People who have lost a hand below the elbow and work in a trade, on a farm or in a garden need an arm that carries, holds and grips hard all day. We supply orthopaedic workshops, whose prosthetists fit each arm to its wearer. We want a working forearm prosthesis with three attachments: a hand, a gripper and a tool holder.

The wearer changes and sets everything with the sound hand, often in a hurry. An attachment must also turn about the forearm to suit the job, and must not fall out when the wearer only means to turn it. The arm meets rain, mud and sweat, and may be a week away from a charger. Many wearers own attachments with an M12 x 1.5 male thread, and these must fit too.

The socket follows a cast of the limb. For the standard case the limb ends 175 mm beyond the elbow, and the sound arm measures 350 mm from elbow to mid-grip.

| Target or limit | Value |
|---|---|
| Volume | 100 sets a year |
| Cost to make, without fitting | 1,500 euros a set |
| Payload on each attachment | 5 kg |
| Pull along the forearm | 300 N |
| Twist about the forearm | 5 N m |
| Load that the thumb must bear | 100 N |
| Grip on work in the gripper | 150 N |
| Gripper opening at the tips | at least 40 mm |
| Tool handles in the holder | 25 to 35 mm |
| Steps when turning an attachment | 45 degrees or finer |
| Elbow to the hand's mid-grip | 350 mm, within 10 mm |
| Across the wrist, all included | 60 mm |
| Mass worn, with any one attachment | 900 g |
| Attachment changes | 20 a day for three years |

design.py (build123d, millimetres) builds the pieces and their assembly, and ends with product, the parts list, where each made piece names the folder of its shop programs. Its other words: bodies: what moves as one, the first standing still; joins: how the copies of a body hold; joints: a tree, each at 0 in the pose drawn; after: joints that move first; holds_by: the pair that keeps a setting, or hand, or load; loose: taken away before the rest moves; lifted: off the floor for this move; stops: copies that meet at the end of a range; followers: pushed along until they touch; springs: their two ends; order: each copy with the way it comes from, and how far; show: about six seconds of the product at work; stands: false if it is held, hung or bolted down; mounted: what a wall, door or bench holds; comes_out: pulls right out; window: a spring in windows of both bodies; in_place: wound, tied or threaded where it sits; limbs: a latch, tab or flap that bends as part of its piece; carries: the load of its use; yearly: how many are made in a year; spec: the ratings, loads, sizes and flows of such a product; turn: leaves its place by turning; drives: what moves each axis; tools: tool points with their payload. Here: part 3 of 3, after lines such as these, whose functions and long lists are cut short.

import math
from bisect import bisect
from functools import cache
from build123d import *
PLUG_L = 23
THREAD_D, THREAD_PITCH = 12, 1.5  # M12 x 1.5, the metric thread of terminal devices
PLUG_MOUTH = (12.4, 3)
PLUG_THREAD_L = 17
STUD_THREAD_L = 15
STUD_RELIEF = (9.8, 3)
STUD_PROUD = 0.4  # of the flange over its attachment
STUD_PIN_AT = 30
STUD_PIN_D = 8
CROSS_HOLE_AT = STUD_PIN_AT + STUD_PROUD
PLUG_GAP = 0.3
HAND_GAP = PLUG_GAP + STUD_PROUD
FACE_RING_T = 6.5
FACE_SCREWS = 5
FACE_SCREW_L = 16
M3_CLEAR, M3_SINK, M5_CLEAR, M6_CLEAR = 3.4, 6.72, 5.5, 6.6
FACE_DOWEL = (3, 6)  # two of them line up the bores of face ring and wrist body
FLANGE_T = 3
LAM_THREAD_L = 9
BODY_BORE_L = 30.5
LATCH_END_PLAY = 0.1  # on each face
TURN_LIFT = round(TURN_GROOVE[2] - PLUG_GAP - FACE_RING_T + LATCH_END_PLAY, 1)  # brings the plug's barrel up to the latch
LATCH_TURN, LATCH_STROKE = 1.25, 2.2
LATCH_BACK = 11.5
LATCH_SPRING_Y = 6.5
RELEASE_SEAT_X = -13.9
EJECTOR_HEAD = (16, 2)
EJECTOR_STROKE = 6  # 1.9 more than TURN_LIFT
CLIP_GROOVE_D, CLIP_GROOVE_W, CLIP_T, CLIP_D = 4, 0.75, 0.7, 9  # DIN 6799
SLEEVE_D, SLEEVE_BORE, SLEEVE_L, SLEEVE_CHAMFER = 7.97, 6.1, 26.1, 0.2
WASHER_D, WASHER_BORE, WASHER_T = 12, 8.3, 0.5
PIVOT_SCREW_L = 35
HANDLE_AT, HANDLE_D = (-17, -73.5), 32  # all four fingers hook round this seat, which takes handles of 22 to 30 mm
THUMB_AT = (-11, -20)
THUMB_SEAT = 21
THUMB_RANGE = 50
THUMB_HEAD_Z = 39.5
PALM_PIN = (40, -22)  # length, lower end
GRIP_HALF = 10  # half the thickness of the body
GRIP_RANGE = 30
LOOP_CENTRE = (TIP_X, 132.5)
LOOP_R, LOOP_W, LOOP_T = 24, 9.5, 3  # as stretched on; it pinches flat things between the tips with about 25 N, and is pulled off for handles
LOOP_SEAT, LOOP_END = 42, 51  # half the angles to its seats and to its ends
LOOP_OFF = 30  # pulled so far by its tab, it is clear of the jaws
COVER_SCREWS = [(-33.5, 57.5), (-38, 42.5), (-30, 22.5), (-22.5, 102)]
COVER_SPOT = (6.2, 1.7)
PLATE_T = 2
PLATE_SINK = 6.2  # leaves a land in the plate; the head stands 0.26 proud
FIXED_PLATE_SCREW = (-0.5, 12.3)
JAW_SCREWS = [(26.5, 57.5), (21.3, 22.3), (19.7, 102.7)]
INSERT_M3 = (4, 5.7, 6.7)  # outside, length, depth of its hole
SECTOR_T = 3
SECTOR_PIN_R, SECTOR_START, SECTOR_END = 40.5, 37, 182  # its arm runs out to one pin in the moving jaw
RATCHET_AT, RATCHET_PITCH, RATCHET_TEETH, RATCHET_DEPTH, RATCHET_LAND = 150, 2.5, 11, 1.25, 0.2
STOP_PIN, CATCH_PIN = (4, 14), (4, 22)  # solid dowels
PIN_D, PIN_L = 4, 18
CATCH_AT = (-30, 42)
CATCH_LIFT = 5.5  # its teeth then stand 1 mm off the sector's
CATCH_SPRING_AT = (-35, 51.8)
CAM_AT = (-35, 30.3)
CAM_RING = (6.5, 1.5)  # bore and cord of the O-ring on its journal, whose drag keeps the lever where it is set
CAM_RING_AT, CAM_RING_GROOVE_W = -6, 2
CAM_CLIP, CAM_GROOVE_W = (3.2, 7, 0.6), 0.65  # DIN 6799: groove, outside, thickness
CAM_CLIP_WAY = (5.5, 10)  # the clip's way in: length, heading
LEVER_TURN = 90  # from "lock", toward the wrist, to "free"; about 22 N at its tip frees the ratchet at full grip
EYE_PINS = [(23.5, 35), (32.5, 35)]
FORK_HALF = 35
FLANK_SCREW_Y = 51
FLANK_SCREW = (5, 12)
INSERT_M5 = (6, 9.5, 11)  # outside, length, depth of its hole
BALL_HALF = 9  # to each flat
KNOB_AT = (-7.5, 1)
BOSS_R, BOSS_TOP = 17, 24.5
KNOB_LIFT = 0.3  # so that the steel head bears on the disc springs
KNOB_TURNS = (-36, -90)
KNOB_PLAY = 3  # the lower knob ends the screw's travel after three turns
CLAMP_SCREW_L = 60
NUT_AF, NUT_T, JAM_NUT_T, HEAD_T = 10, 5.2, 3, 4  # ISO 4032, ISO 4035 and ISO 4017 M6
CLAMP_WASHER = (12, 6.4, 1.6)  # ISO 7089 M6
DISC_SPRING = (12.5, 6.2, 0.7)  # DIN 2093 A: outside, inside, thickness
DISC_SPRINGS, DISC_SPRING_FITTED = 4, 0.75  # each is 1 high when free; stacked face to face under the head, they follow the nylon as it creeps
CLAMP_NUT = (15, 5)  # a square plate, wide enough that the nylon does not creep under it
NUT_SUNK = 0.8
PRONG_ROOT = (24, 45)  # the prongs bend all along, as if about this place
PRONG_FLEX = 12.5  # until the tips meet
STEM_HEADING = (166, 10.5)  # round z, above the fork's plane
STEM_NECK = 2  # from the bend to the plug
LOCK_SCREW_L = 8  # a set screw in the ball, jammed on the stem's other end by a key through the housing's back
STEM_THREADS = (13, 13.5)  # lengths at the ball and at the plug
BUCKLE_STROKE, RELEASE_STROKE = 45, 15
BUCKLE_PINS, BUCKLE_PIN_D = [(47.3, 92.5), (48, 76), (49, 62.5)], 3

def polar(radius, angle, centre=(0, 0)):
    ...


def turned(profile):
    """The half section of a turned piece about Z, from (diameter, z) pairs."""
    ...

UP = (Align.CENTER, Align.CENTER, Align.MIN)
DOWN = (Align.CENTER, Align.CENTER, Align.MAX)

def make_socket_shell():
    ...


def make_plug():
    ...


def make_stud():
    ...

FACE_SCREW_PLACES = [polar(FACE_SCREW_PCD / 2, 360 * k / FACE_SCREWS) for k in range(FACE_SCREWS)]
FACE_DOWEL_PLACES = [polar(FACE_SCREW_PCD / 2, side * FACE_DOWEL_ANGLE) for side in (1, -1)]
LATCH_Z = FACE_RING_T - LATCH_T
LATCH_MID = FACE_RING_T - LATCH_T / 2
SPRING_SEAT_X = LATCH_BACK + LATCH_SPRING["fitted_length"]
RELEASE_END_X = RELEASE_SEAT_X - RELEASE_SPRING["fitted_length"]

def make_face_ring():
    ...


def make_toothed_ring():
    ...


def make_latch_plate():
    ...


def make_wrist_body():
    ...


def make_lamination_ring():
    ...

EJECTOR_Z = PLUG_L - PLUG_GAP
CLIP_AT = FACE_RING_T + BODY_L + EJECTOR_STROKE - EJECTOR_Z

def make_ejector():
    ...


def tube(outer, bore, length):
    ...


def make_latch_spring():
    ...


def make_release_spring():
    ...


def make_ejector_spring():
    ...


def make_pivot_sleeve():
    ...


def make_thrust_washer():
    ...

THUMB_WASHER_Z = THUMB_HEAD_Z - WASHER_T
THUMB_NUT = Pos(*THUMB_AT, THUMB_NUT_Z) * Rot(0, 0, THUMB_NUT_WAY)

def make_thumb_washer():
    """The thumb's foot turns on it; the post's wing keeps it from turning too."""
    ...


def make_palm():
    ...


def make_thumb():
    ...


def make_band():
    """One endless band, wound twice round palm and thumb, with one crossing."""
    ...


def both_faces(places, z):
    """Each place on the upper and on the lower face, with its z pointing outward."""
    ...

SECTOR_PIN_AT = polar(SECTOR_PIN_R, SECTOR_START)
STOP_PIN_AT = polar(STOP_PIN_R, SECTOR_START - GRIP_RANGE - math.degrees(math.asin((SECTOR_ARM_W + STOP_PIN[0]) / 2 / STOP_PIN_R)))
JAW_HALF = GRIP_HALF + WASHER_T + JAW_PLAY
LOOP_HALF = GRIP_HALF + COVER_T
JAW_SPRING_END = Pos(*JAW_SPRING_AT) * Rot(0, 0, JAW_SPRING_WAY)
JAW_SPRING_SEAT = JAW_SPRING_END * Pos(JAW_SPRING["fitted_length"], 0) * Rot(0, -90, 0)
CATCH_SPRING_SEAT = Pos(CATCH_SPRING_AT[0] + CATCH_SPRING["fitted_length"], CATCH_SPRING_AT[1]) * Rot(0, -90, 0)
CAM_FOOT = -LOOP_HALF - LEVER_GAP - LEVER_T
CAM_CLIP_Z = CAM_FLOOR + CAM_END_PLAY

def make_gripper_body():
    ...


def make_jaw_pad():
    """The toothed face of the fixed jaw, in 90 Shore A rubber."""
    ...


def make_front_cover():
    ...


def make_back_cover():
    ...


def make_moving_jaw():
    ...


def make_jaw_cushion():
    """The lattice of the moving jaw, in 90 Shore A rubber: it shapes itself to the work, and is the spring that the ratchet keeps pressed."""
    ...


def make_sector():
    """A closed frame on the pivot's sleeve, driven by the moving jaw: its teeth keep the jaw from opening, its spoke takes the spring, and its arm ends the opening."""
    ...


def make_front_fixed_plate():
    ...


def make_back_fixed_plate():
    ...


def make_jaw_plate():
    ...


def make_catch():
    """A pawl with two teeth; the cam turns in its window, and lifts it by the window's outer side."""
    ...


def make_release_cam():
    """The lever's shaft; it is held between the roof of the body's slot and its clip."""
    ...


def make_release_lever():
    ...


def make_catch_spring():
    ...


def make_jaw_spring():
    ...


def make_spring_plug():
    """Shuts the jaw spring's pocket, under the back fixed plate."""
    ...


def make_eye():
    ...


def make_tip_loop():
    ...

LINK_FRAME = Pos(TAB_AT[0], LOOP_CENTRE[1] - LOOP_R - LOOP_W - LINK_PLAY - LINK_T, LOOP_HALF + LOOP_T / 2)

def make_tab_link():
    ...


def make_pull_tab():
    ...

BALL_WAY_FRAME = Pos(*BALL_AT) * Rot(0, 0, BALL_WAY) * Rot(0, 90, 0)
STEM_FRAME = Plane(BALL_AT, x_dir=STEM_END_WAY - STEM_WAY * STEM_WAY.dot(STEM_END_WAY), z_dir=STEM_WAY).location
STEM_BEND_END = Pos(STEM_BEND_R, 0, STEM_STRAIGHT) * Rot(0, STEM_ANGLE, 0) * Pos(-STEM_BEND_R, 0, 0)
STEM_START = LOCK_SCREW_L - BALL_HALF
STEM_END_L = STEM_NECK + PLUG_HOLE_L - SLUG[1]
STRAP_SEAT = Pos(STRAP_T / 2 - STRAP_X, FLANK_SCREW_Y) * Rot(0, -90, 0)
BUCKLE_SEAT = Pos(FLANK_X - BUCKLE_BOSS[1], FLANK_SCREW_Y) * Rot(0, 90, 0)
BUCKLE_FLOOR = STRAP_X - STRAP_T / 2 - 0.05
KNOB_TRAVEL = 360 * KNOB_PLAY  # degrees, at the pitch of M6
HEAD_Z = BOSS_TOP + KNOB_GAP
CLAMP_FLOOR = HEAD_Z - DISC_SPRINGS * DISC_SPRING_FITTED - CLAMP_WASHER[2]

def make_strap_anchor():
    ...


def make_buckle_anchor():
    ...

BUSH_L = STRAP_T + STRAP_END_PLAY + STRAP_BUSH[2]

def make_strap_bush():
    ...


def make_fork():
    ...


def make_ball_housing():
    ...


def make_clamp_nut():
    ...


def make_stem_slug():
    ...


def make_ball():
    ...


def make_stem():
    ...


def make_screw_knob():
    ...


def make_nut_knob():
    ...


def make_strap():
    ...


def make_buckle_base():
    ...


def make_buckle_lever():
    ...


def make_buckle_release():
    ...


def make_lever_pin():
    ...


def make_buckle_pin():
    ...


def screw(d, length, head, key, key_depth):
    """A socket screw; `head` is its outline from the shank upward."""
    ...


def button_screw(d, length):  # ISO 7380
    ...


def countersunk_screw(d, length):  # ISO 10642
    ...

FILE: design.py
def set_screw(d, length):  # ISO 4026
    return screw(d, length, [(d, 0)], d / 2, 0.39 * length)


def hexagon_screw(length):  # ISO 4017 M6
    with BuildPart() as part:
        with BuildSketch():
            RegularPolygon(NUT_AF / 2, 6, major_radius=False)
        extrude(amount=HEAD_T)
        revolve(turned([(0, 0), (11.7, 0), (11.7, HEAD_T - 0.62), (9.9, HEAD_T), (0, HEAD_T)]), Axis.Z, mode=Mode.INTERSECT)
        revolve(turned([(0, -length), (4.8, -length), (6, 0.6 - length), (6, 0), (0, 0)]), Axis.Z)
    return part.part


def hexagon_nut(height=NUT_T, collar=0.0):  # ISO 4032 or ISO 4035 M6; with a collar, ISO 7040 M6
    with BuildPart() as nut:
        with BuildSketch():
            RegularPolygon(NUT_AF / 2, 6, major_radius=False)
        extrude(amount=height)
        revolve(turned([(0, 0), (9.9, 0), (11.7, 0.62), (11.7, height - 0.62), (9.9, height), (0, height)]), Axis.Z, mode=Mode.INTERSECT)
        if collar:
            revolve(turned([(0, height), (9.4, height), (9.4, height + collar, 0.8), (0, height + collar)]), Axis.Z)
        Hole(3)
    return nut.part


def insert(d, size):
    with BuildPart() as part:
        Cylinder(size[0] / 2, size[1], align=DOWN)
        Hole(d / 2)
    return part.part


def dowel(d, length):  # ISO 2338
    with BuildPart() as pin:
        Cylinder(d / 2, length, align=UP)
        chamfer(pin.edges().filter_by(GeomType.CIRCLE), 0.1 * d)
    return pin.part


def disc_spring():  # DIN 2093, as pressed; its outer edge is down
    outside, inside, thickness = DISC_SPRING
    with BuildPart() as disc:
        revolve(turned([(outside, 0), (outside, thickness), (inside, DISC_SPRING_FITTED), (inside, DISC_SPRING_FITTED - thickness)]), Axis.Z)
    return disc.part


def o_ring(bore, cord):
    with BuildPart() as ring:
        Torus((bore + cord) / 2, cord / 2)
    return ring.part


def spring_pin(d, length, wall):  # ISO 8752
    with BuildPart() as pin:
        Cylinder(d / 2, length, align=DOWN)
        chamfer(pin.edges().filter_by(GeomType.CIRCLE), wall / 2)
        Hole(d / 2 - wall)
        Box(0.12 * d, d, length, align=(Align.CENTER, Align.MAX, Align.MAX), mode=Mode.SUBTRACT)
    return pin.part


def e_clip(groove, outside, thickness):  # DIN 6799
    with BuildPart() as clip:
        Cylinder(outside / 2, thickness, align=UP)
        Hole(groove / 2)
        Box(outside, 0.83 * groove, thickness, align=(Align.MIN, Align.CENTER, Align.MIN), mode=Mode.SUBTRACT)
    return clip.part


# ================================================================ where the three things lie
FLIP = Rot(180, 0, 0)
ARM = Location((0, -1, 46.5), (-0.3, 0, 4))
WRIST = ARM * Rot(-90, 0, 0)
HAND = ARM * Pos(0, -HAND_GAP) * Rot(0, -20, 0)
GRIPPER = Location((144.7, -12, 16.4), (0, 0, 4.5))
GRIPPER_PLUG = GRIPPER * Pos(0, -CROSS_HOLE_AT) * Rot(90, 0, 0)
CAM = GRIPPER * Pos(*CAM_AT)
LOOP_SEATS = [polar(LOOP_R + LOOP_W / 2, 270 + side * LOOP_SEAT, LOOP_CENTRE) for side in (-1, 1)]
HOLDER = Location((131.5, 184.8, FORK_HALF), (0, 0, 2))
STEM = HOLDER * STEM_FRAME
SCREW_KNOB = HOLDER * Pos(*KNOB_AT, HEAD_Z) * Rot(0, 0, KNOB_TURNS[0])
NUT_KNOB = HOLDER * Pos(*KNOB_AT, -BOSS_TOP - KNOB_PLAY) * Rot(0, 0, KNOB_TURNS[1]) * FLIP
PLATE_INSERTS = both_faces([FIXED_PLATE_SCREW], GRIP_HALF - PLATE_T)
BODY_INSERTS = [*both_faces(COVER_SCREWS, GRIP_HALF), *PLATE_INSERTS]
JAW_INSERTS = both_faces(JAW_SCREWS, JAW_HALF)

if __name__ == "__main__":
    plug, stud, sleeve, washer = make_plug(), make_stud(), make_pivot_sleeve(), make_thrust_washer()
    pivot_screw, locknut, face_screw = button_screw(6, PIVOT_SCREW_L), hexagon_nut(collar=1.8), countersunk_screw(3, FACE_SCREW_L)
    cover_screw, plate_screw, small_insert, flank_insert, face_dowel = button_screw(3, 6), countersunk_screw(3, 8), insert(3, INSERT_M3), insert(5, INSERT_M5), dowel(*FACE_DOWEL)
    latch_spring, pin, buckle_rivet, jam_nut, disc = make_latch_spring(), spring_pin(PIN_D, PIN_L, 0.8), make_buckle_pin(), hexagon_nut(JAM_NUT_T), disc_spring()
    assembly = Compound(children=[
        ARM * make_socket_shell(),  # Socket shell-1
        WRIST * Pos(0, 0, FACE_RING_T + FLANGE_T) * make_lamination_ring(),  # Lamination ring-1
        WRIST * Pos(0, 0, FACE_RING_T) * make_wrist_body(),  # Wrist body-1
        WRIST * make_face_ring(),  # Face ring-1
        *[WRIST * Pos(*place, FACE_RING_T - FACE_DOWEL[1] / 2 - 0.5) * face_dowel for place in FACE_DOWEL_PLACES],  # Face dowel
        WRIST * make_toothed_ring(),  # Toothed ring-1
        *[WRIST * Pos(*place) * FLIP * face_screw for place in FACE_SCREW_PLACES],  # Face screw
        WRIST * Pos(0, 0, LATCH_Z - LATCH_END_PLAY) * make_latch_plate(),  # Latch plate-1
        *[WRIST * Pos(LATCH_BACK, y, LATCH_MID) * Rot(0, 90, 0) * latch_spring for y in (-LATCH_SPRING_Y, LATCH_SPRING_Y)],  # Latch spring
        WRIST * Pos(RELEASE_END_X, 0, LATCH_MID) * Rot(0, 90, 0) * make_release_spring(),  # Release spring-1
        WRIST * Pos(0, 0, EJECTOR_Z) * make_ejector(),  # Ejector-1
        WRIST * Pos(0, 0, EJECTOR_Z + EJECTOR_HEAD[1]) * make_ejector_spring(),  # Ejector spring-1
        WRIST * Pos(0, 0, EJECTOR_Z + CLIP_AT) * e_clip(CLIP_GROOVE_D, CLIP_D, CLIP_T),  # Ejector clip-1
        HAND * make_palm(),  # Palm-1
        HAND * Pos(0, STUD_PROUD) * Rot(-90, 0, 0) * stud,  # Stud-1
        HAND * Pos(0, -STUD_PIN_AT, sum(PALM_PIN)) * spring_pin(STUD_PIN_D, PALM_PIN[0], 1.5),  # Palm pin-1
        WRIST * Pos(0, 0, -PLUG_GAP) * plug,  # Plug-1
        HAND * make_thumb(),  # Thumb-1
        HAND * Pos(*THUMB_AT, THUMB_HEAD_Z - SLEEVE_L) * sleeve,  # Pivot sleeve-1
        HAND * Pos(0, 0, THUMB_SEAT) * make_thumb_washer(),  # Thumb washer-1
        HAND * Pos(*THUMB_AT, THUMB_WASHER_Z) * washer,  # Thrust washer-1
        HAND * Pos(*THUMB_AT, THUMB_HEAD_Z) * pivot_screw,  # Pivot screw-1
        HAND * THUMB_NUT * FLIP * locknut,  # Locknut-1
        HAND * make_band(),  # Band-1
        GRIPPER * make_gripper_body(),  # Gripper body-1
        GRIPPER * make_jaw_pad(),  # Jaw pad-1
        GRIPPER_PLUG * stud,  # Stud-2
        GRIPPER_PLUG * plug,  # Plug-2
        *[GRIPPER * place * small_insert for place in (*BODY_INSERTS, *JAW_INSERTS)],  # Insert
        GRIPPER * Pos(0, 0, GRIP_HALF) * make_front_cover(),  # Front cover-1
        GRIPPER * Pos(0, 0, -GRIP_HALF) * make_back_cover(),  # Back cover-1
        *[GRIPPER * place * cover_screw for place in (*both_faces(COVER_SCREWS, LOOP_HALF - COVER_SPOT[1]), *both_faces(JAW_SCREWS, JAW_HALF + PLATE_T))],  # Jaw screw
        GRIPPER * Pos(0, 0, GRIP_HALF - PLATE_T) * make_front_fixed_plate(),  # Front fixed plate-1
        GRIPPER * Pos(0, 0, -GRIP_HALF) * make_back_fixed_plate(),  # Back fixed plate-1
        *[GRIPPER * place * Pos(0, 0, PLATE_T + (M3_SINK - PLATE_SINK) / 2) * plate_screw for place in PLATE_INSERTS],  # Plate screw
        GRIPPER * make_moving_jaw(),  # Moving jaw-1
        GRIPPER * make_jaw_cushion(),  # Jaw cushion-1
        *[GRIPPER * Pos(0, 0, z) * make_jaw_plate() for z in (JAW_HALF, -JAW_HALF - PLATE_T)],  # Jaw plate
        GRIPPER * Pos(0, 0, -SLEEVE_L / 2) * sleeve,  # Pivot sleeve-2
        *[GRIPPER * Pos(0, 0, z) * washer for z in (GRIP_HALF, -GRIP_HALF - WASHER_T)],  # Thrust washer
        GRIPPER * Pos(0, 0, -SLEEVE_L / 2) * FLIP * pivot_screw,  # Pivot screw-2
        GRIPPER * Pos(0, 0, SLEEVE_L / 2) * Rot(0, 0, 30) * locknut,  # Locknut-2
        GRIPPER * Pos(0, 0, -SECTOR_T / 2) * make_catch(),  # Catch-1
        CAM * make_release_cam(),  # Release cam-1
        CAM * Pos(0, 0, CAM_FOOT) * make_release_lever(),  # Release lever-1
        CAM * Pos(0, 0, CAM_RING_AT) * o_ring(*CAM_RING),  # Friction ring-1
        CAM * Pos(0, 0, CAM_CLIP_Z) * Rot(0, 0, CAM_CLIP_WAY[1] + 180) * e_clip(*CAM_CLIP),  # Cam clip-1
        GRIPPER * CATCH_SPRING_SEAT * make_catch_spring(),  # Catch spring-1
        GRIPPER * Pos(*CATCH_AT, LOOP_HALF - CATCH_PIN[1] - 0.5) * dowel(*CATCH_PIN),  # Catch pin-1
        GRIPPER * JAW_SPRING_SEAT * make_jaw_spring(),  # Jaw spring-1
        GRIPPER * make_spring_plug(),  # Spring plug-1
        GRIPPER * Pos(0, 0, -PLATE_T / 2) * make_eye(),  # Eye-1
        GRIPPER * Pos(0, 0, -SECTOR_T / 2) * make_sector(),  # Sector-1
        *[GRIPPER * Pos(*place, 0.5 - JAW_HALF) * FLIP * pin for place in (SECTOR_PIN_AT, *EYE_PINS)],  # Pin
        GRIPPER * Pos(*STOP_PIN_AT, PLATE_T - GRIP_HALF + 0.5) * dowel(*STOP_PIN),  # Stop pin-1
        GRIPPER * make_tip_loop(),  # Tip loop-1
        GRIPPER * make_pull_tab(),  # Pull tab-1
        GRIPPER * LINK_FRAME * make_tab_link(),  # Tab link-1
        HOLDER * make_ball_housing(),  # Ball housing-1
        HOLDER * make_fork(),  # Fork-1
        STEM * make_ball(),  # Ball-1
        STEM * Pos(0, 0, -BALL_HALF) * FLIP * set_screw(THREAD_D, LOCK_SCREW_L),  # Lock screw-1
        STEM * make_stem(),  # Stem-1
        STEM * STEM_BEND_END * Pos(0, 0, STEM_END_L) * make_stem_slug(),  # Stem slug-1
        STEM * STEM_BEND_END * Pos(0, 0, STEM_NECK) * plug,  # Plug-3
        HOLDER * Pos(*KNOB_AT, CLAMP_FLOOR) * tube(*CLAMP_WASHER),  # Clamp washer-1
        *[HOLDER * Pos(*KNOB_AT, HEAD_Z - DISC_SPRING_FITTED * (k // 2 * 2 + 1)) * Rot(180 * k, 0, 0) * disc for k in range(DISC_SPRINGS)],  # Disc spring
        SCREW_KNOB * hexagon_screw(CLAMP_SCREW_L),  # Clamp screw-1
        SCREW_KNOB * Pos(0, 0, KNOB_LIFT) * make_screw_knob(),  # Screw knob-1
        NUT_KNOB * make_nut_knob(),  # Nut knob-1
        HOLDER * Pos(*KNOB_AT, NUT_SUNK - BOSS_TOP) * make_clamp_nut(),  # Clamp nut-1
        *[NUT_KNOB * Pos(0, 0, z) * jam_nut for z in (0, JAM_NUT_T)],  # Jam nut
        HOLDER * make_strap_anchor(),  # Strap anchor-1
        HOLDER * make_buckle_anchor(),  # Buckle anchor-1
        *[HOLDER * seat * flank_insert for seat in (STRAP_SEAT, BUCKLE_SEAT)],  # Anchor insert
        HOLDER * make_strap(),  # Strap-1
        HOLDER * STRAP_SEAT * make_strap_bush(),  # Strap bush-1
        HOLDER * STRAP_SEAT * Pos(0, 0, BUSH_L) * button_screw(*FLANK_SCREW),  # Strap screw-1
        HOLDER * make_buckle_base(),  # Buckle base-1
        HOLDER * make_buckle_lever(),  # Buckle lever-1
        HOLDER * make_buckle_release(),  # Buckle release-1
        HOLDER * Pos(*BUCKLE_PINS[0]) * make_lever_pin(),  # Lever pin-1
        *[HOLDER * Pos(*place) * buckle_rivet for place in BUCKLE_PINS[1:]],  # Buckle pin
        HOLDER * Pos(BUCKLE_FLOOR, FLANK_SCREW_Y) * Rot(0, 90, 0) * countersunk_screw(*FLANK_SCREW),  # Buckle screw-1
    ])


def at(frame, *point):
    return [round(v, 3) for v in (frame * Pos(*point)).position]


def way(frame, *direction):
    return [round(v, 5) for v in (frame * Pos(*direction)).position - frame.position]


def copies(name, first, last):
    return [f"{name}-{k}" for k in range(first, last + 1)]


def made(name, material, finish, **more):
    return {name: {"folder": name.lower().replace(" ", "_"), "material": material, "finish": finish, **more}}


def thread(male, start, end, d=THREAD_D, pitch=THREAD_PITCH):
    return {"male": male, "d": d, "pitch": pitch, "from": list(start), "to": list(end)}


def put(names, frame, direction, travel, **more):
    return {"put": [names] if isinstance(names, str) else names, "from": way(frame, *direction), "travel": travel, **more}


def bought_pin(d, length, kilonewtons, grams):
    return {"bought": f"slotted spring pin ISO 8752 {d} x {length}, martensitic stainless, {kilonewtons} kN", "material": "stainless steel 420", "finish": STEEL, "grams": grams}


BLACK, STEEL, BUCKLE = "#1d1f23 plastic", "stainless steel", "ratchet buckle with sprung pawl, for 25 mm ladder strap"
OVER, UNDER, LEFT, RIGHT, AHEAD, BEHIND = (0, 0, 1), (0, 0, -1), (-1, 0, 0), (1, 0, 0), (0, 1, 0), (0, -1, 0)
BUCKLE_PARTS = ["Buckle base-1", "Buckle lever-1", "Buckle release-1", "Lever pin-1", *copies("Buckle pin", 1, 2)]

product = {
    "name": "Working forearm prosthesis with hand, gripper and tool holder",
    "yearly": 100,
    "pieces": {
        **made("Socket shell", "PA12", "#202226 paint"),
        **made("Lamination ring", "aluminium 6061-T6", "aluminium", threads=[thread(False, (*p, 0), (*p, LAM_THREAD_L), 3, 0.5) for p in FACE_SCREW_PLACES]),
        **made("Wrist body", "aluminium 6061-T6", "aluminium"),
        **made("Face ring", "aluminium 6061-T6", "aluminium"),
        **made("Toothed ring", "stainless steel 304", STEEL),
        **made("Latch plate", "stainless steel 304", STEEL),
        **made("Latch spring", "stainless steel 304", STEEL),
        **made("Release spring", "stainless steel 304", STEEL),
        **made("Ejector", "acetal (POM)", "white plastic"),
        **made("Ejector spring", "stainless steel 304", STEEL),
        **made("Plug", "stainless steel 303", STEEL, threads=[thread(False, (0, 0, PLUG_MOUTH[1]), (0, 0, PLUG_THREAD_L))]),
        **made("Stud", "stainless steel 303", STEEL, threads=[thread(True, (0, 0, STUD_RELIEF[1]), (0, 0, STUD_THREAD_L))]),
        **made("Pivot sleeve", "phosphor bronze", "bronze"),
        **made("Thrust washer", "acetal (POM)", BLACK),
        **made("Thumb washer", "acetal (POM)", BLACK),
        **made("Palm", "PA12", BLACK),
        **made("Thumb", "PA12", BLACK),
        **made("Gripper body", "PA12", BLACK),
        **made("Front cover", "PA12", BLACK),
        **made("Back cover", "PA12", BLACK),
        **made("Moving jaw", "PA12", BLACK),
        **made("Jaw pad", "rubber", "#1d1f23 rubber"),
        **made("Jaw cushion", "rubber", "#1d1f23 rubber"),
        **made("Front fixed plate", "stainless steel 304", STEEL),
        **made("Back fixed plate", "stainless steel 304", STEEL),
        **made("Jaw plate", "stainless steel 304", STEEL),
        **made("Sector", "stainless steel 420", "blackened steel"),
        **made("Catch", "stainless steel 420", STEEL),
        **made("Release cam", "stainless steel 420", STEEL),
        **made("Release lever", "PA12", BLACK),
        **made("Jaw spring", "stainless steel 304", STEEL),
        **made("Spring plug", "PA12", BLACK),
        **made("Catch spring", "stainless steel 304", STEEL),
        **made("Eye", "stainless steel 304", STEEL),
        **made("Pull tab", "PA12", "#e2500f plastic"),
        **made("Tab link", "PA12", BLACK),
        **made("Fork", "rubber", "#26282c rubber"),
        **made("Ball housing", "PA12", "#26282c plastic"),
        **made("Clamp nut", "stainless steel 304", STEEL, threads=[thread(False, (0, 0, 0), (0, 0, CLAMP_NUT[1]), 6, 1)]),
        **made("Stem slug", "stainless steel 303", STEEL),
        **made("Ball", "aluminium 6061-T6", "aluminium", threads=[thread(False, (0, 0, BALL_HALF), (0, 0, -BALL_HALF))]),
        **made("Stem", "titanium grade 2", "titanium", threads=[
            thread(True, (0, 0, STEM_START), (0, 0, STEM_START + STEM_THREADS[0])), thread(True, at(STEM_BEND_END, 0, 0, STEM_END_L - STEM_THREADS[1]), at(STEM_BEND_END, 0, 0, STEM_END_L))]),
        **made("Strap anchor", "PA12", "#26282c plastic"),
        **made("Buckle anchor", "PA12", "#26282c plastic"),
        **made("Strap bush", "stainless steel 303", STEEL),
        **made("Screw knob", "PA12", "#26282c plastic"),
        **made("Nut knob", "PA12", "#26282c plastic"),
        "Band": {"bought": "endless silicone band, 50 Shore A, 18 x 4 and 335 round when slack", "material": "silicone", "finish": "#8793a0 rubber", "grams": 28},
        "Tip loop": {"bought": "endless rubber band, NR 40 Shore A, 11 x 3.5 and 90 round inside when slack", "material": "rubber NR", "finish": "black rubber", "grams": 3.7},
        "Strap": {"bought": "ladder strap, 25 wide, cut to 205", "material": "TPU", "finish": "black plastic", "grams": 15},
        "Buckle base": {"bought": BUCKLE, "material": "aluminium 5052-H32", "finish": "black paint", "grams": 9},
        "Buckle lever": {"bought": BUCKLE, "material": "aluminium 5052-H32", "finish": "black paint", "grams": 6},
        "Buckle release": {"bought": BUCKLE, "material": "PA6-GF30", "finish": "black plastic", "grams": 4},
        "Lever pin": {"bought": BUCKLE, "material": "stainless steel 304", "finish": STEEL, "grams": 2},
        "Buckle pin": {"bought": BUCKLE, "material": "stainless steel 304", "finish": STEEL, "grams": 2},
        "Face screw": {"bought": f"ISO10642 M3x{FACE_SCREW_L}", "finish": STEEL},
        "Ejector clip": {"bought": "DIN6799 4", "finish": STEEL},
        "Palm pin": bought_pin(STUD_PIN_D, PALM_PIN[0], 42.76, 8.9),
        "Pivot screw": {"bought": f"ISO7380 M6x{PIVOT_SCREW_L}", "finish": STEEL},
        "Locknut": {"bought": "ISO7040 M6", "finish": STEEL},
        "Insert": {"bought": "INSERT M3x5.7"},
        "Jaw screw": {"bought": "ISO7380 M3x6", "finish": STEEL},
        "Plate screw": {"bought": "ISO10642 M3x8", "finish": STEEL},
        "Pin": bought_pin(PIN_D, PIN_L, 11.24, 1.1),
        **{name: {"bought": f"ISO2338 {d}x{length}", "finish": STEEL}
           for name, (d, length) in (("Face dowel", FACE_DOWEL), ("Catch pin", CATCH_PIN), ("Stop pin", STOP_PIN))},
        "Friction ring": {"bought": "ORING {}x{}".format(*CAM_RING)},
        "Cam clip": {"bought": "DIN6799 3.2", "finish": STEEL},
        "Lock screw": {"bought": f"socket set screw with flat point, fine thread M{THREAD_D} x {THREAD_PITCH}, {LOCK_SCREW_L} long, stainless A2", "material": "stainless steel 304",
                       "finish": STEEL, "grams": 5.5, "threads": [thread(True, (0, 0, 0), (0, 0, -LOCK_SCREW_L))]},
        "Clamp screw": {"bought": f"ISO4017 M6x{CLAMP_SCREW_L}", "finish": STEEL},
        "Clamp washer": {"bought": "ISO7089 M6", "finish": STEEL},
        "Jam nut": {"bought": "ISO4035 M6", "finish": STEEL},
        "Disc spring": {"bought": "stainless disc spring {} x {} x {}, 1 high when free, 660 N, to DIN 2093 A".format(*DISC_SPRING), "material": "stainless spring steel 301", "finish": STEEL, "grams": 0.51},
        "Anchor insert": {"bought": "INSERT M5x9.5"},
        "Strap screw": {"bought": "ISO7380 M{}x{}".format(*FLANK_SCREW), "finish": STEEL},
        "Buckle screw": {"bought": "ISO10642 M{}x{}".format(*FLANK_SCREW), "finish": STEEL},
    },
    "bodies": {
        "socket": ["Socket shell-1"],
        "latch": ["Latch plate-1"],
        "ejector": ["Ejector-1", "Ejector clip-1"],
        "hand": ["Palm-1", "Stud-1", "Palm pin-1", "Plug-1", "Pivot sleeve-1", "Thumb washer-1", "Thrust washer-1", "Pivot screw-1", "Locknut-1", "Band-1"],
        "thumb": ["Thumb-1"],
        "gripper": ["Gripper body-1", "Jaw pad-1", "Stud-2", "Plug-2", *copies("Insert", 1, 10), "Front cover-1", "Back cover-1", *copies("Jaw screw", 1, 8), "Front fixed plate-1", "Back fixed plate-1",
                    *copies("Plate screw", 1, 2), "Pivot sleeve-2", *copies("Thrust washer", 2, 3), "Pivot screw-2", "Locknut-2", "Catch spring-1", "Catch pin-1",
                    "Stop pin-1", "Jaw spring-1", "Spring plug-1"],
        "loop": ["Tip loop-1", "Tab link-1", "Pull tab-1"],
        "jaw": ["Moving jaw-1", "Jaw cushion-1", *copies("Insert", 11, 16), *copies("Jaw screw", 9, 14), *copies("Jaw plate", 1, 2), "Sector-1", "Eye-1", *copies("Pin", 1, 3)],
        "catch": ["Catch-1"],
        "lever": ["Release cam-1", "Release lever-1", "Friction ring-1", "Cam clip-1"],
        "holder": ["Ball housing-1", "Fork-1", "Clamp nut-1", "Clamp washer-1", *copies("Disc spring", 1, DISC_SPRINGS), "Strap anchor-1", "Buckle anchor-1", *copies("Anchor insert", 1, 2),
                   "Strap-1", "Strap bush-1", "Strap screw-1", "Buckle base-1", "Lever pin-1", *copies("Buckle pin", 1, 2), "Buckle screw-1"],
        "stem": ["Ball-1", "Lock screw-1", "Stem-1", "Stem slug-1", "Plug-3"],
        "knob": ["Screw knob-1", "Clamp screw-1", "Nut knob-1", *copies("Jam nut", 1, 2)],
        "buckle lever": ["Buckle lever-1"],
        "buckle release": ["Buckle release-1"],
    },
    "joins": [
        ["Lamination ring-1", "Socket shell-1", "glue"],
        ["Stud-1", "Palm-1", "glue"], ["Stud-2", "Gripper body-1", "glue"], ["Palm pin-1", "Palm-1", "press"], ["Palm pin-1", "Stud-1", "press"],
        *[[name, "Gripper body-1", "press"] for name in copies("Insert", 1, 10)], *[[name, "Moving jaw-1", "press"] for name in copies("Insert", 11, 16)],
        ["Anchor insert-1", "Strap anchor-1", "press"], ["Anchor insert-2", "Buckle anchor-1", "press"],
        *[[name, "Face ring-1", "press"] for name in copies("Face dowel", 1, 2)],
        *[[name, "Gripper body-1", "press"] for name in ("Catch pin-1", "Stop pin-1")],
        *[[name, "Moving jaw-1", "press"] for name in copies("Pin", 1, 3)], ["Pin-1", "Sector-1", "press"], *[[name, "Eye-1", "press"] for name in copies("Pin", 2, 3)],
        ["Jaw pad-1", "Gripper body-1", "glue"], ["Jaw cushion-1", "Moving jaw-1", "glue"], ["Release lever-1", "Release cam-1", "glue"], ["Spring plug-1", "Gripper body-1", "glue"],
        ["Tab link-1", "Pull tab-1", "glue"],
        *[["Fork-1", name, "overmould"] for name in ("Ball housing-1", "Strap anchor-1", "Buckle anchor-1")],
        ["Clamp nut-1", "Ball housing-1", "glue"], ["Clamp screw-1", "Screw knob-1", "glue"], *[[name, "Nut knob-1", "glue"] for name in copies("Jam nut", 1, 2)],
    ],
    "joints": [
        {"name": "latch", "type": "slide", "on": "socket", "moves": "latch", "at": at(WRIST, 0, 0, LATCH_MID), "axis": way(WRIST, *RIGHT), "range": [0, LATCH_STROKE]},
        {"name": "wrist", "type": "turn-slide", "on": "socket", "moves": "hand", "at": at(WRIST, 0, 0, 0), "axis": way(WRIST, *UNDER),
         "range": {"slide": [0, PLUG_L + 2], "turn": [-180, 180]}, "after": {"latch": LATCH_STROKE, "wrist.slide": TURN_LIFT}, "comes_out": True, "lifted": True, "holds_by": ["Latch plate-1", "Plug-1"]},
        {"name": "ejector", "type": "slide", "on": "socket", "moves": "ejector", "at": at(WRIST, 0, 0, EJECTOR_Z), "axis": way(WRIST, *UNDER), "range": [0, EJECTOR_STROKE]},
        {"name": "thumb", "type": "hinge", "on": "hand", "moves": "thumb", "at": at(HAND, *THUMB_AT, THUMB_SEAT + 8), "axis": way(HAND, *UNDER), "range": [0, THUMB_RANGE]},
        {"name": "take gripper", "type": "slide", "on": "socket", "moves": "gripper", "at": at(GRIPPER, 0, 0), "axis": OVER, "range": [0, 60], "loose": True},
        {"name": "take loop", "type": "slide", "on": "gripper", "moves": "loop", "at": at(GRIPPER, *LOOP_CENTRE), "axis": way(GRIPPER, *AHEAD), "range": [0, LOOP_OFF], "loose": True},
        {"name": "jaw", "type": "hinge", "on": "gripper", "moves": "jaw", "at": at(GRIPPER, 0, 0), "axis": UNDER, "range": [0, GRIP_RANGE],
         "after": {"lever": LEVER_TURN}, "holds_by": ["Catch-1", "Sector-1"]},
        {"name": "lever", "type": "hinge", "on": "gripper", "moves": "lever", "at": at(CAM, 0, 0), "axis": OVER, "range": [0, LEVER_TURN], "holds_by": ["Friction ring-1", "Gripper body-1"]},
        {"name": "catch", "type": "hinge", "on": "gripper", "moves": "catch", "at": at(GRIPPER, *CATCH_AT), "axis": UNDER, "range": [0, CATCH_LIFT]},
        {"name": "take holder", "type": "slide", "on": "socket", "moves": "holder", "at": at(HOLDER, 0, 0), "axis": OVER, "range": [0, 60], "loose": True},
        {"name": "knob", "type": "screw", "on": "holder", "moves": "knob", "at": at(SCREW_KNOB, 0, 0), "axis": OVER, "pitch": 1, "range": [0, KNOB_TRAVEL]},
        {"name": "swivel", "type": "ball", "on": "holder", "moves": "stem", "at": at(STEM, 0, 0), "axis": way(STEM, *OVER),
         "range": {"tilt": [-25, 0], "lean": [-55, 0], "turn": [-180, 180]}, "after": {"knob": KNOB_TRAVEL, "swivel.lean": -30}, "holds_by": ["Ball housing-1", "Ball-1"]},
        # Lever and release are sprung inside the buckle, and each stroke of the lever draws the strap in, which bends the prongs
        {"name": "buckle lever", "type": "hinge", "on": "holder", "moves": "buckle lever", "at": at(HOLDER, *BUCKLE_PINS[0]), "axis": OVER, "range": [0, BUCKLE_STROKE], "holds_by": "hand"},
        {"name": "buckle release", "type": "hinge", "on": "holder", "moves": "buckle release", "at": at(HOLDER, *BUCKLE_PINS[2]), "axis": OVER, "range": [0, RELEASE_STROKE], "holds_by": "hand"},
    ],
    "stops": [
        {"joint": "latch", "at": 0, "between": ["Latch plate-1", "Face ring-1"]}, {"joint": "latch", "at": LATCH_STROKE, "between": ["Latch plate-1", "Face ring-1"]},
        {"joint": "ejector", "at": EJECTOR_STROKE, "between": ["Ejector clip-1", "Wrist body-1"]},
        {"joint": "thumb", "at": 0, "between": ["Thumb-1", "Palm-1"]}, {"joint": "thumb", "at": THUMB_RANGE, "between": ["Thumb-1", "Palm-1"]},
        {"joint": "jaw", "at": 0, "between": ["Moving jaw-1", "Gripper body-1"]}, {"joint": "jaw", "at": GRIP_RANGE, "between": ["Sector-1", "Stop pin-1"]},
        {"joint": "catch", "at": 0, "between": ["Catch-1", "Sector-1"]},
        *[{"joint": "lever", "at": angle, "between": ["Release lever-1", "Back cover-1"]} for angle in (0, LEVER_TURN)],
        {"joint": "knob", "at": 0, "between": ["Clamp screw-1", "Disc spring-1"]}, {"joint": "knob", "at": KNOB_TRAVEL, "between": ["Nut knob-1", "Ball housing-1"]},
    ],
    "limbs": [
        {"name": name, "of": "Fork-1", "box": [[min(6 * side, 42 * side), PRONG_ROOT[1], -FORK_HALF - 1], [max(6 * side, 42 * side), 115, FORK_HALF + 1]],
         "at": at(HOLDER, side * PRONG_ROOT[0], PRONG_ROOT[1]), "axis": [0, 0, side], "range": [0, PRONG_FLEX]} for name, side in (("left prong", -1), ("right prong", 1))],
    "followers": [{"joint": "ejector", "between": ["Ejector-1", "Plug-1"], "toward": 1}, {"joint": "catch", "between": ["Catch-1", "Release cam-1"], "toward": -1}],

    "springs": [
        *[{"copy": f"Latch spring-{k}", "from": ["socket", at(WRIST, SPRING_SEAT_X, y, LATCH_MID)], "to": ["latch", at(WRIST, LATCH_BACK, y, LATCH_MID)]} for k, y in ((1, -LATCH_SPRING_Y), (2, LATCH_SPRING_Y))],
        # The tab's window is longer than the release spring, and meets it only after LATCH_TURN
        {"copy": "Release spring-1", "from": ["socket", at(WRIST, RELEASE_SEAT_X, 0, LATCH_MID)], "to": ["latch", at(WRIST, RELEASE_END_X, 0, LATCH_MID)], "window": True},
        {"copy": "Ejector spring-1", "from": ["socket", at(WRIST, 0, 0, FACE_RING_T + BODY_BORE_L)], "to": ["ejector", at(WRIST, 0, 0, EJECTOR_Z + EJECTOR_HEAD[1])]},
        {"copy": "Catch spring-1", "from": ["gripper", at(GRIPPER * CATCH_SPRING_SEAT, 0, 0)], "to": ["catch", at(GRIPPER, *CATCH_SPRING_AT)]},
        {"copy": "Jaw spring-1", "from": ["gripper", at(GRIPPER * JAW_SPRING_SEAT, 0, 0)], "to": ["jaw", at(GRIPPER * JAW_SPRING_END, 0, 0)]},
        {"copy": "Tip loop-1", "from": ["loop", at(GRIPPER, *LOOP_SEATS[0])], "to": ["jaw", at(GRIPPER, *LOOP_SEATS[1])]},
        {"copy": "Band-1", "from": ["hand", at(HAND, 22, -40, 20)], "to": ["thumb", at(HAND, -40, -37, 30)]},
    ],
    "order": [
        {"put": ["Socket shell-1"]},
        put("Lamination ring-1", WRIST, UNDER, 30),
        {"group": "works", "steps": [
            {"put": ["Face ring-1"]}, put(copies("Face dowel", 1, 2), WRIST, OVER, 10),
            {"group": "latch", "steps": [{"put": ["Latch plate-1"]}, put(copies("Latch spring", 1, 2), WRIST, RIGHT, 8)]},
            put("@latch", WRIST, OVER, 10), put("Release spring-1", WRIST, OVER, 10),
            {"group": "wrist body", "steps": [{"put": ["Wrist body-1"]}, put("Ejector spring-1", WRIST, UNDER, 32), put("Ejector-1", WRIST, UNDER, 40), put("Ejector clip-1", WRIST, LEFT, 20)]},
            put("@wrist body", WRIST, OVER, 10)]},
        put("@works", WRIST, UNDER, 45),
        put("Toothed ring-1", WRIST, UNDER, 10),
        put(copies("Face screw", 1, FACE_SCREWS), WRIST, UNDER, 20),
        {"group": "hand", "steps": [
            {"put": ["Palm-1"]}, put("Stud-1", WRIST, OVER, 42), put("Palm pin-1", HAND, UNDER, 62), put("Plug-1", WRIST, OVER, 20),
            put("Locknut-1", HAND * THUMB_NUT, LEFT, 24), put("Pivot sleeve-1", HAND, OVER, 30), put("Thumb washer-1", HAND, OVER, 25), put("Thumb-1", HAND, OVER, 28),
            put("Thrust washer-1", HAND, OVER, 8), put("Pivot screw-1", HAND, OVER, 40), {"put": ["Band-1"], "in_place": "wound"}]},
        put("@hand", WRIST, UNDER, 30, aside={"Latch plate-1": way(WRIST, LATCH_STROKE, 0, 0)}),
        {"group": "gripper", "steps": [
            {"put": ["Gripper body-1"]},
            put([*copies("Insert", 1, 4), "Insert-9"], GRIPPER, OVER, 12), put([*copies("Insert", 5, 8), "Insert-10"], GRIPPER, UNDER, 12),
            put("Stud-2", GRIPPER_PLUG, OVER, 42), put("Plug-2", GRIPPER_PLUG, OVER, 20), put("Jaw pad-1", GRIPPER, OVER, 25),
            put("Catch spring-1", GRIPPER, LEFT, 25),
            {"put": ["Catch-1"], "path": [way(GRIPPER, 0, -7.5, 0), way(GRIPPER, 6, -4, 0), way(GRIPPER, 65, 0, 0)]}, put("Catch pin-1", GRIPPER, OVER, 24),
            {"group": "cam", "steps": [{"put": ["Release cam-1"]}, put("Friction ring-1", GRIPPER, OVER, 18)]}, put("@cam", GRIPPER, UNDER, 25),
            {"put": ["Cam clip-1"], "path": [way(GRIPPER, *polar(*CAM_CLIP_WAY), 0), [0, 0, 8]]},
            {"group": "jaw", "steps": [
                {"put": ["Moving jaw-1"]}, put(copies("Insert", 11, 13), GRIPPER, OVER, 10), put(copies("Insert", 14, 16), GRIPPER, UNDER, 10), put("Jaw cushion-1", GRIPPER, OVER, 25),
                put("Sector-1", GRIPPER, (*polar(-1, SECTOR_START), 0), 50), put("Eye-1", GRIPPER, RIGHT, 28), put(copies("Pin", 1, 3), GRIPPER, UNDER, 22)]},
            put("@jaw", GRIPPER, RIGHT, 60), put("Pivot sleeve-2", GRIPPER, OVER, 30), put("Stop pin-1", GRIPPER, UNDER, 20),
            put("Jaw spring-1", GRIPPER, UNDER, 18), put("Spring plug-1", GRIPPER, UNDER, 8),
            put("Front fixed plate-1", GRIPPER, OVER, 10), put("Back fixed plate-1", GRIPPER, UNDER, 10), put("Plate screw-1", GRIPPER, OVER, 15), put("Plate screw-2", GRIPPER, UNDER, 15),
            put("Front cover-1", GRIPPER, OVER, 12), put("Back cover-1", GRIPPER, UNDER, 12),
            put("Thrust washer-2", GRIPPER, OVER, 10), put("Thrust washer-3", GRIPPER, UNDER, 10), put("Jaw plate-1", GRIPPER, OVER, 10), put("Jaw plate-2", GRIPPER, UNDER, 10),
            put([*copies("Jaw screw", 1, 4), *copies("Jaw screw", 9, 11)], GRIPPER, OVER, 12), put([*copies("Jaw screw", 5, 8), *copies("Jaw screw", 12, 14)], GRIPPER, UNDER, 12),
            put("Pivot screw-2", GRIPPER, UNDER, 42), put("Locknut-2", GRIPPER, OVER, 15),
            put("Release lever-1", GRIPPER, UNDER, 8),
            {"group": "loop", "steps": [{"put": ["Tip loop-1"]}, put("Tab link-1", GRIPPER, BEHIND, 22), put("Pull tab-1", GRIPPER, AHEAD, 20)]},
            put("@loop", GRIPPER, AHEAD, LOOP_OFF)]},
        put("@gripper", GRIPPER, OVER, 40),
        {"group": "holder", "steps": [
            {"put": ["Ball housing-1"]}, put("Fork-1", HOLDER, AHEAD, 20), put("Strap anchor-1", HOLDER, LEFT, 20), put("Buckle anchor-1", HOLDER, RIGHT, 20),
            put("Anchor insert-1", HOLDER, LEFT, 15), put("Anchor insert-2", HOLDER, RIGHT, 15), put("Clamp nut-1", HOLDER, UNDER, 18),
            {"group": "ball", "steps": [{"put": ["Ball-1"]}, put("Lock screw-1", STEM, UNDER, 12)]},
            put("@ball", HOLDER * BALL_WAY_FRAME, OVER, 50, turn={"at": at(STEM, 0, 0), "axis": way(HOLDER, *polar(1, STEM_HEADING[0] - 90), 0), "angle": 90 - STEM_HEADING[1]}),
            {"group": "upper knob", "steps": [{"put": ["Screw knob-1"]}, put("Clamp screw-1", HOLDER, UNDER, 10)]},
            put("Clamp washer-1", HOLDER, OVER, 15), *[put(name, HOLDER, OVER, 15) for name in reversed(copies("Disc spring", 1, DISC_SPRINGS))], put("@upper knob", HOLDER, OVER, 75),
            put("Jam nut-1", HOLDER, UNDER, 15), put("Jam nut-2", HOLDER, UNDER, 15), put("Nut knob-1", HOLDER, UNDER, 15), put("Stem-1", STEM, OVER, 45),
            {"group": "holder plug", "steps": [{"put": ["Plug-3"]}, put("Stem slug-1", STEM * STEM_BEND_END, UNDER, 25)]}, put("@holder plug", STEM * STEM_BEND_END, OVER, 22),
            put(BUCKLE_PARTS, HOLDER, RIGHT, 15), put("Buckle screw-1", HOLDER, RIGHT, 45),
            {"put": ["Strap-1"], "in_place": "threaded"}, put("Strap bush-1", HOLDER, LEFT, 10), put("Strap screw-1", HOLDER, LEFT, 28)]},
        put("@holder", HOLDER, OVER, 90),
    ],
    "show": [
        {"move": {"thumb": THUMB_RANGE, "latch": LATCH_TURN, "lever": LEVER_TURN, "knob": KNOB_TRAVEL}, "seconds": 0.9},
        {"move": {"wrist.slide": TURN_LIFT, "swivel.lean": -35}, "seconds": 0.6},
        {"move": {"thumb": 0, "wrist.turn": 90, "jaw": GRIP_RANGE, "swivel.tilt": -20}, "seconds": 1},
        {"move": {"latch": LATCH_STROKE, "swivel.turn": 60}, "seconds": 0.5},
        {"move": {"wrist.slide": PLUG_L + 2, "jaw": 3 * RATCHET_PITCH, "knob": 0}, "seconds": 0.8},
        {"move": {"wrist.slide": 0, "lever": 0, "buckle lever": BUCKLE_STROKE, "left prong": PRONG_FLEX, "right prong": PRONG_FLEX}, "seconds": 0.9},
        {"move": {"latch": 0, "thumb": THUMB_RANGE, "buckle lever": 0}, "seconds": 0.7},
        {"move": {"thumb": 0, "buckle release": RELEASE_STROKE, "left prong": 0, "right prong": 0}, "seconds": 0.6},
    ],
    # Every axis is set by the wearer's other hand: there is no motor, supply, board or cable.
    "drives": [],
    "tools": [{"on": "Palm-1", "at": at(HAND, *HANDLE_AT, 0), "payload_kg": 5}, {"on": "Gripper body-1", "at": at(GRIPPER, -10, 75), "payload_kg": 5},
              {"on": "Fork-1", "at": at(HOLDER, 0, 68), "payload_kg": 5}],
    "stands": False,
    "mounted": ["Socket shell-1"],  # worn on the forearm, where the brim's wings hold it over the elbow
    "carries": [{"on": ["Palm-1"], "newtons": 50}],
    "spec": {
        "grams": 1350,
        "mates": [["Plug-1", f"M{THREAD_D}x{THREAD_PITCH}"]],
        "loads": [{"on": "Palm-1", "newtons": 300, "way": way(WRIST, *UNDER), "at": at(HAND, 0, -90, 0)}, {"joint": "thumb", "newtons": 100}, {"joint": "jaw", "newtons": 150}],
    },
}
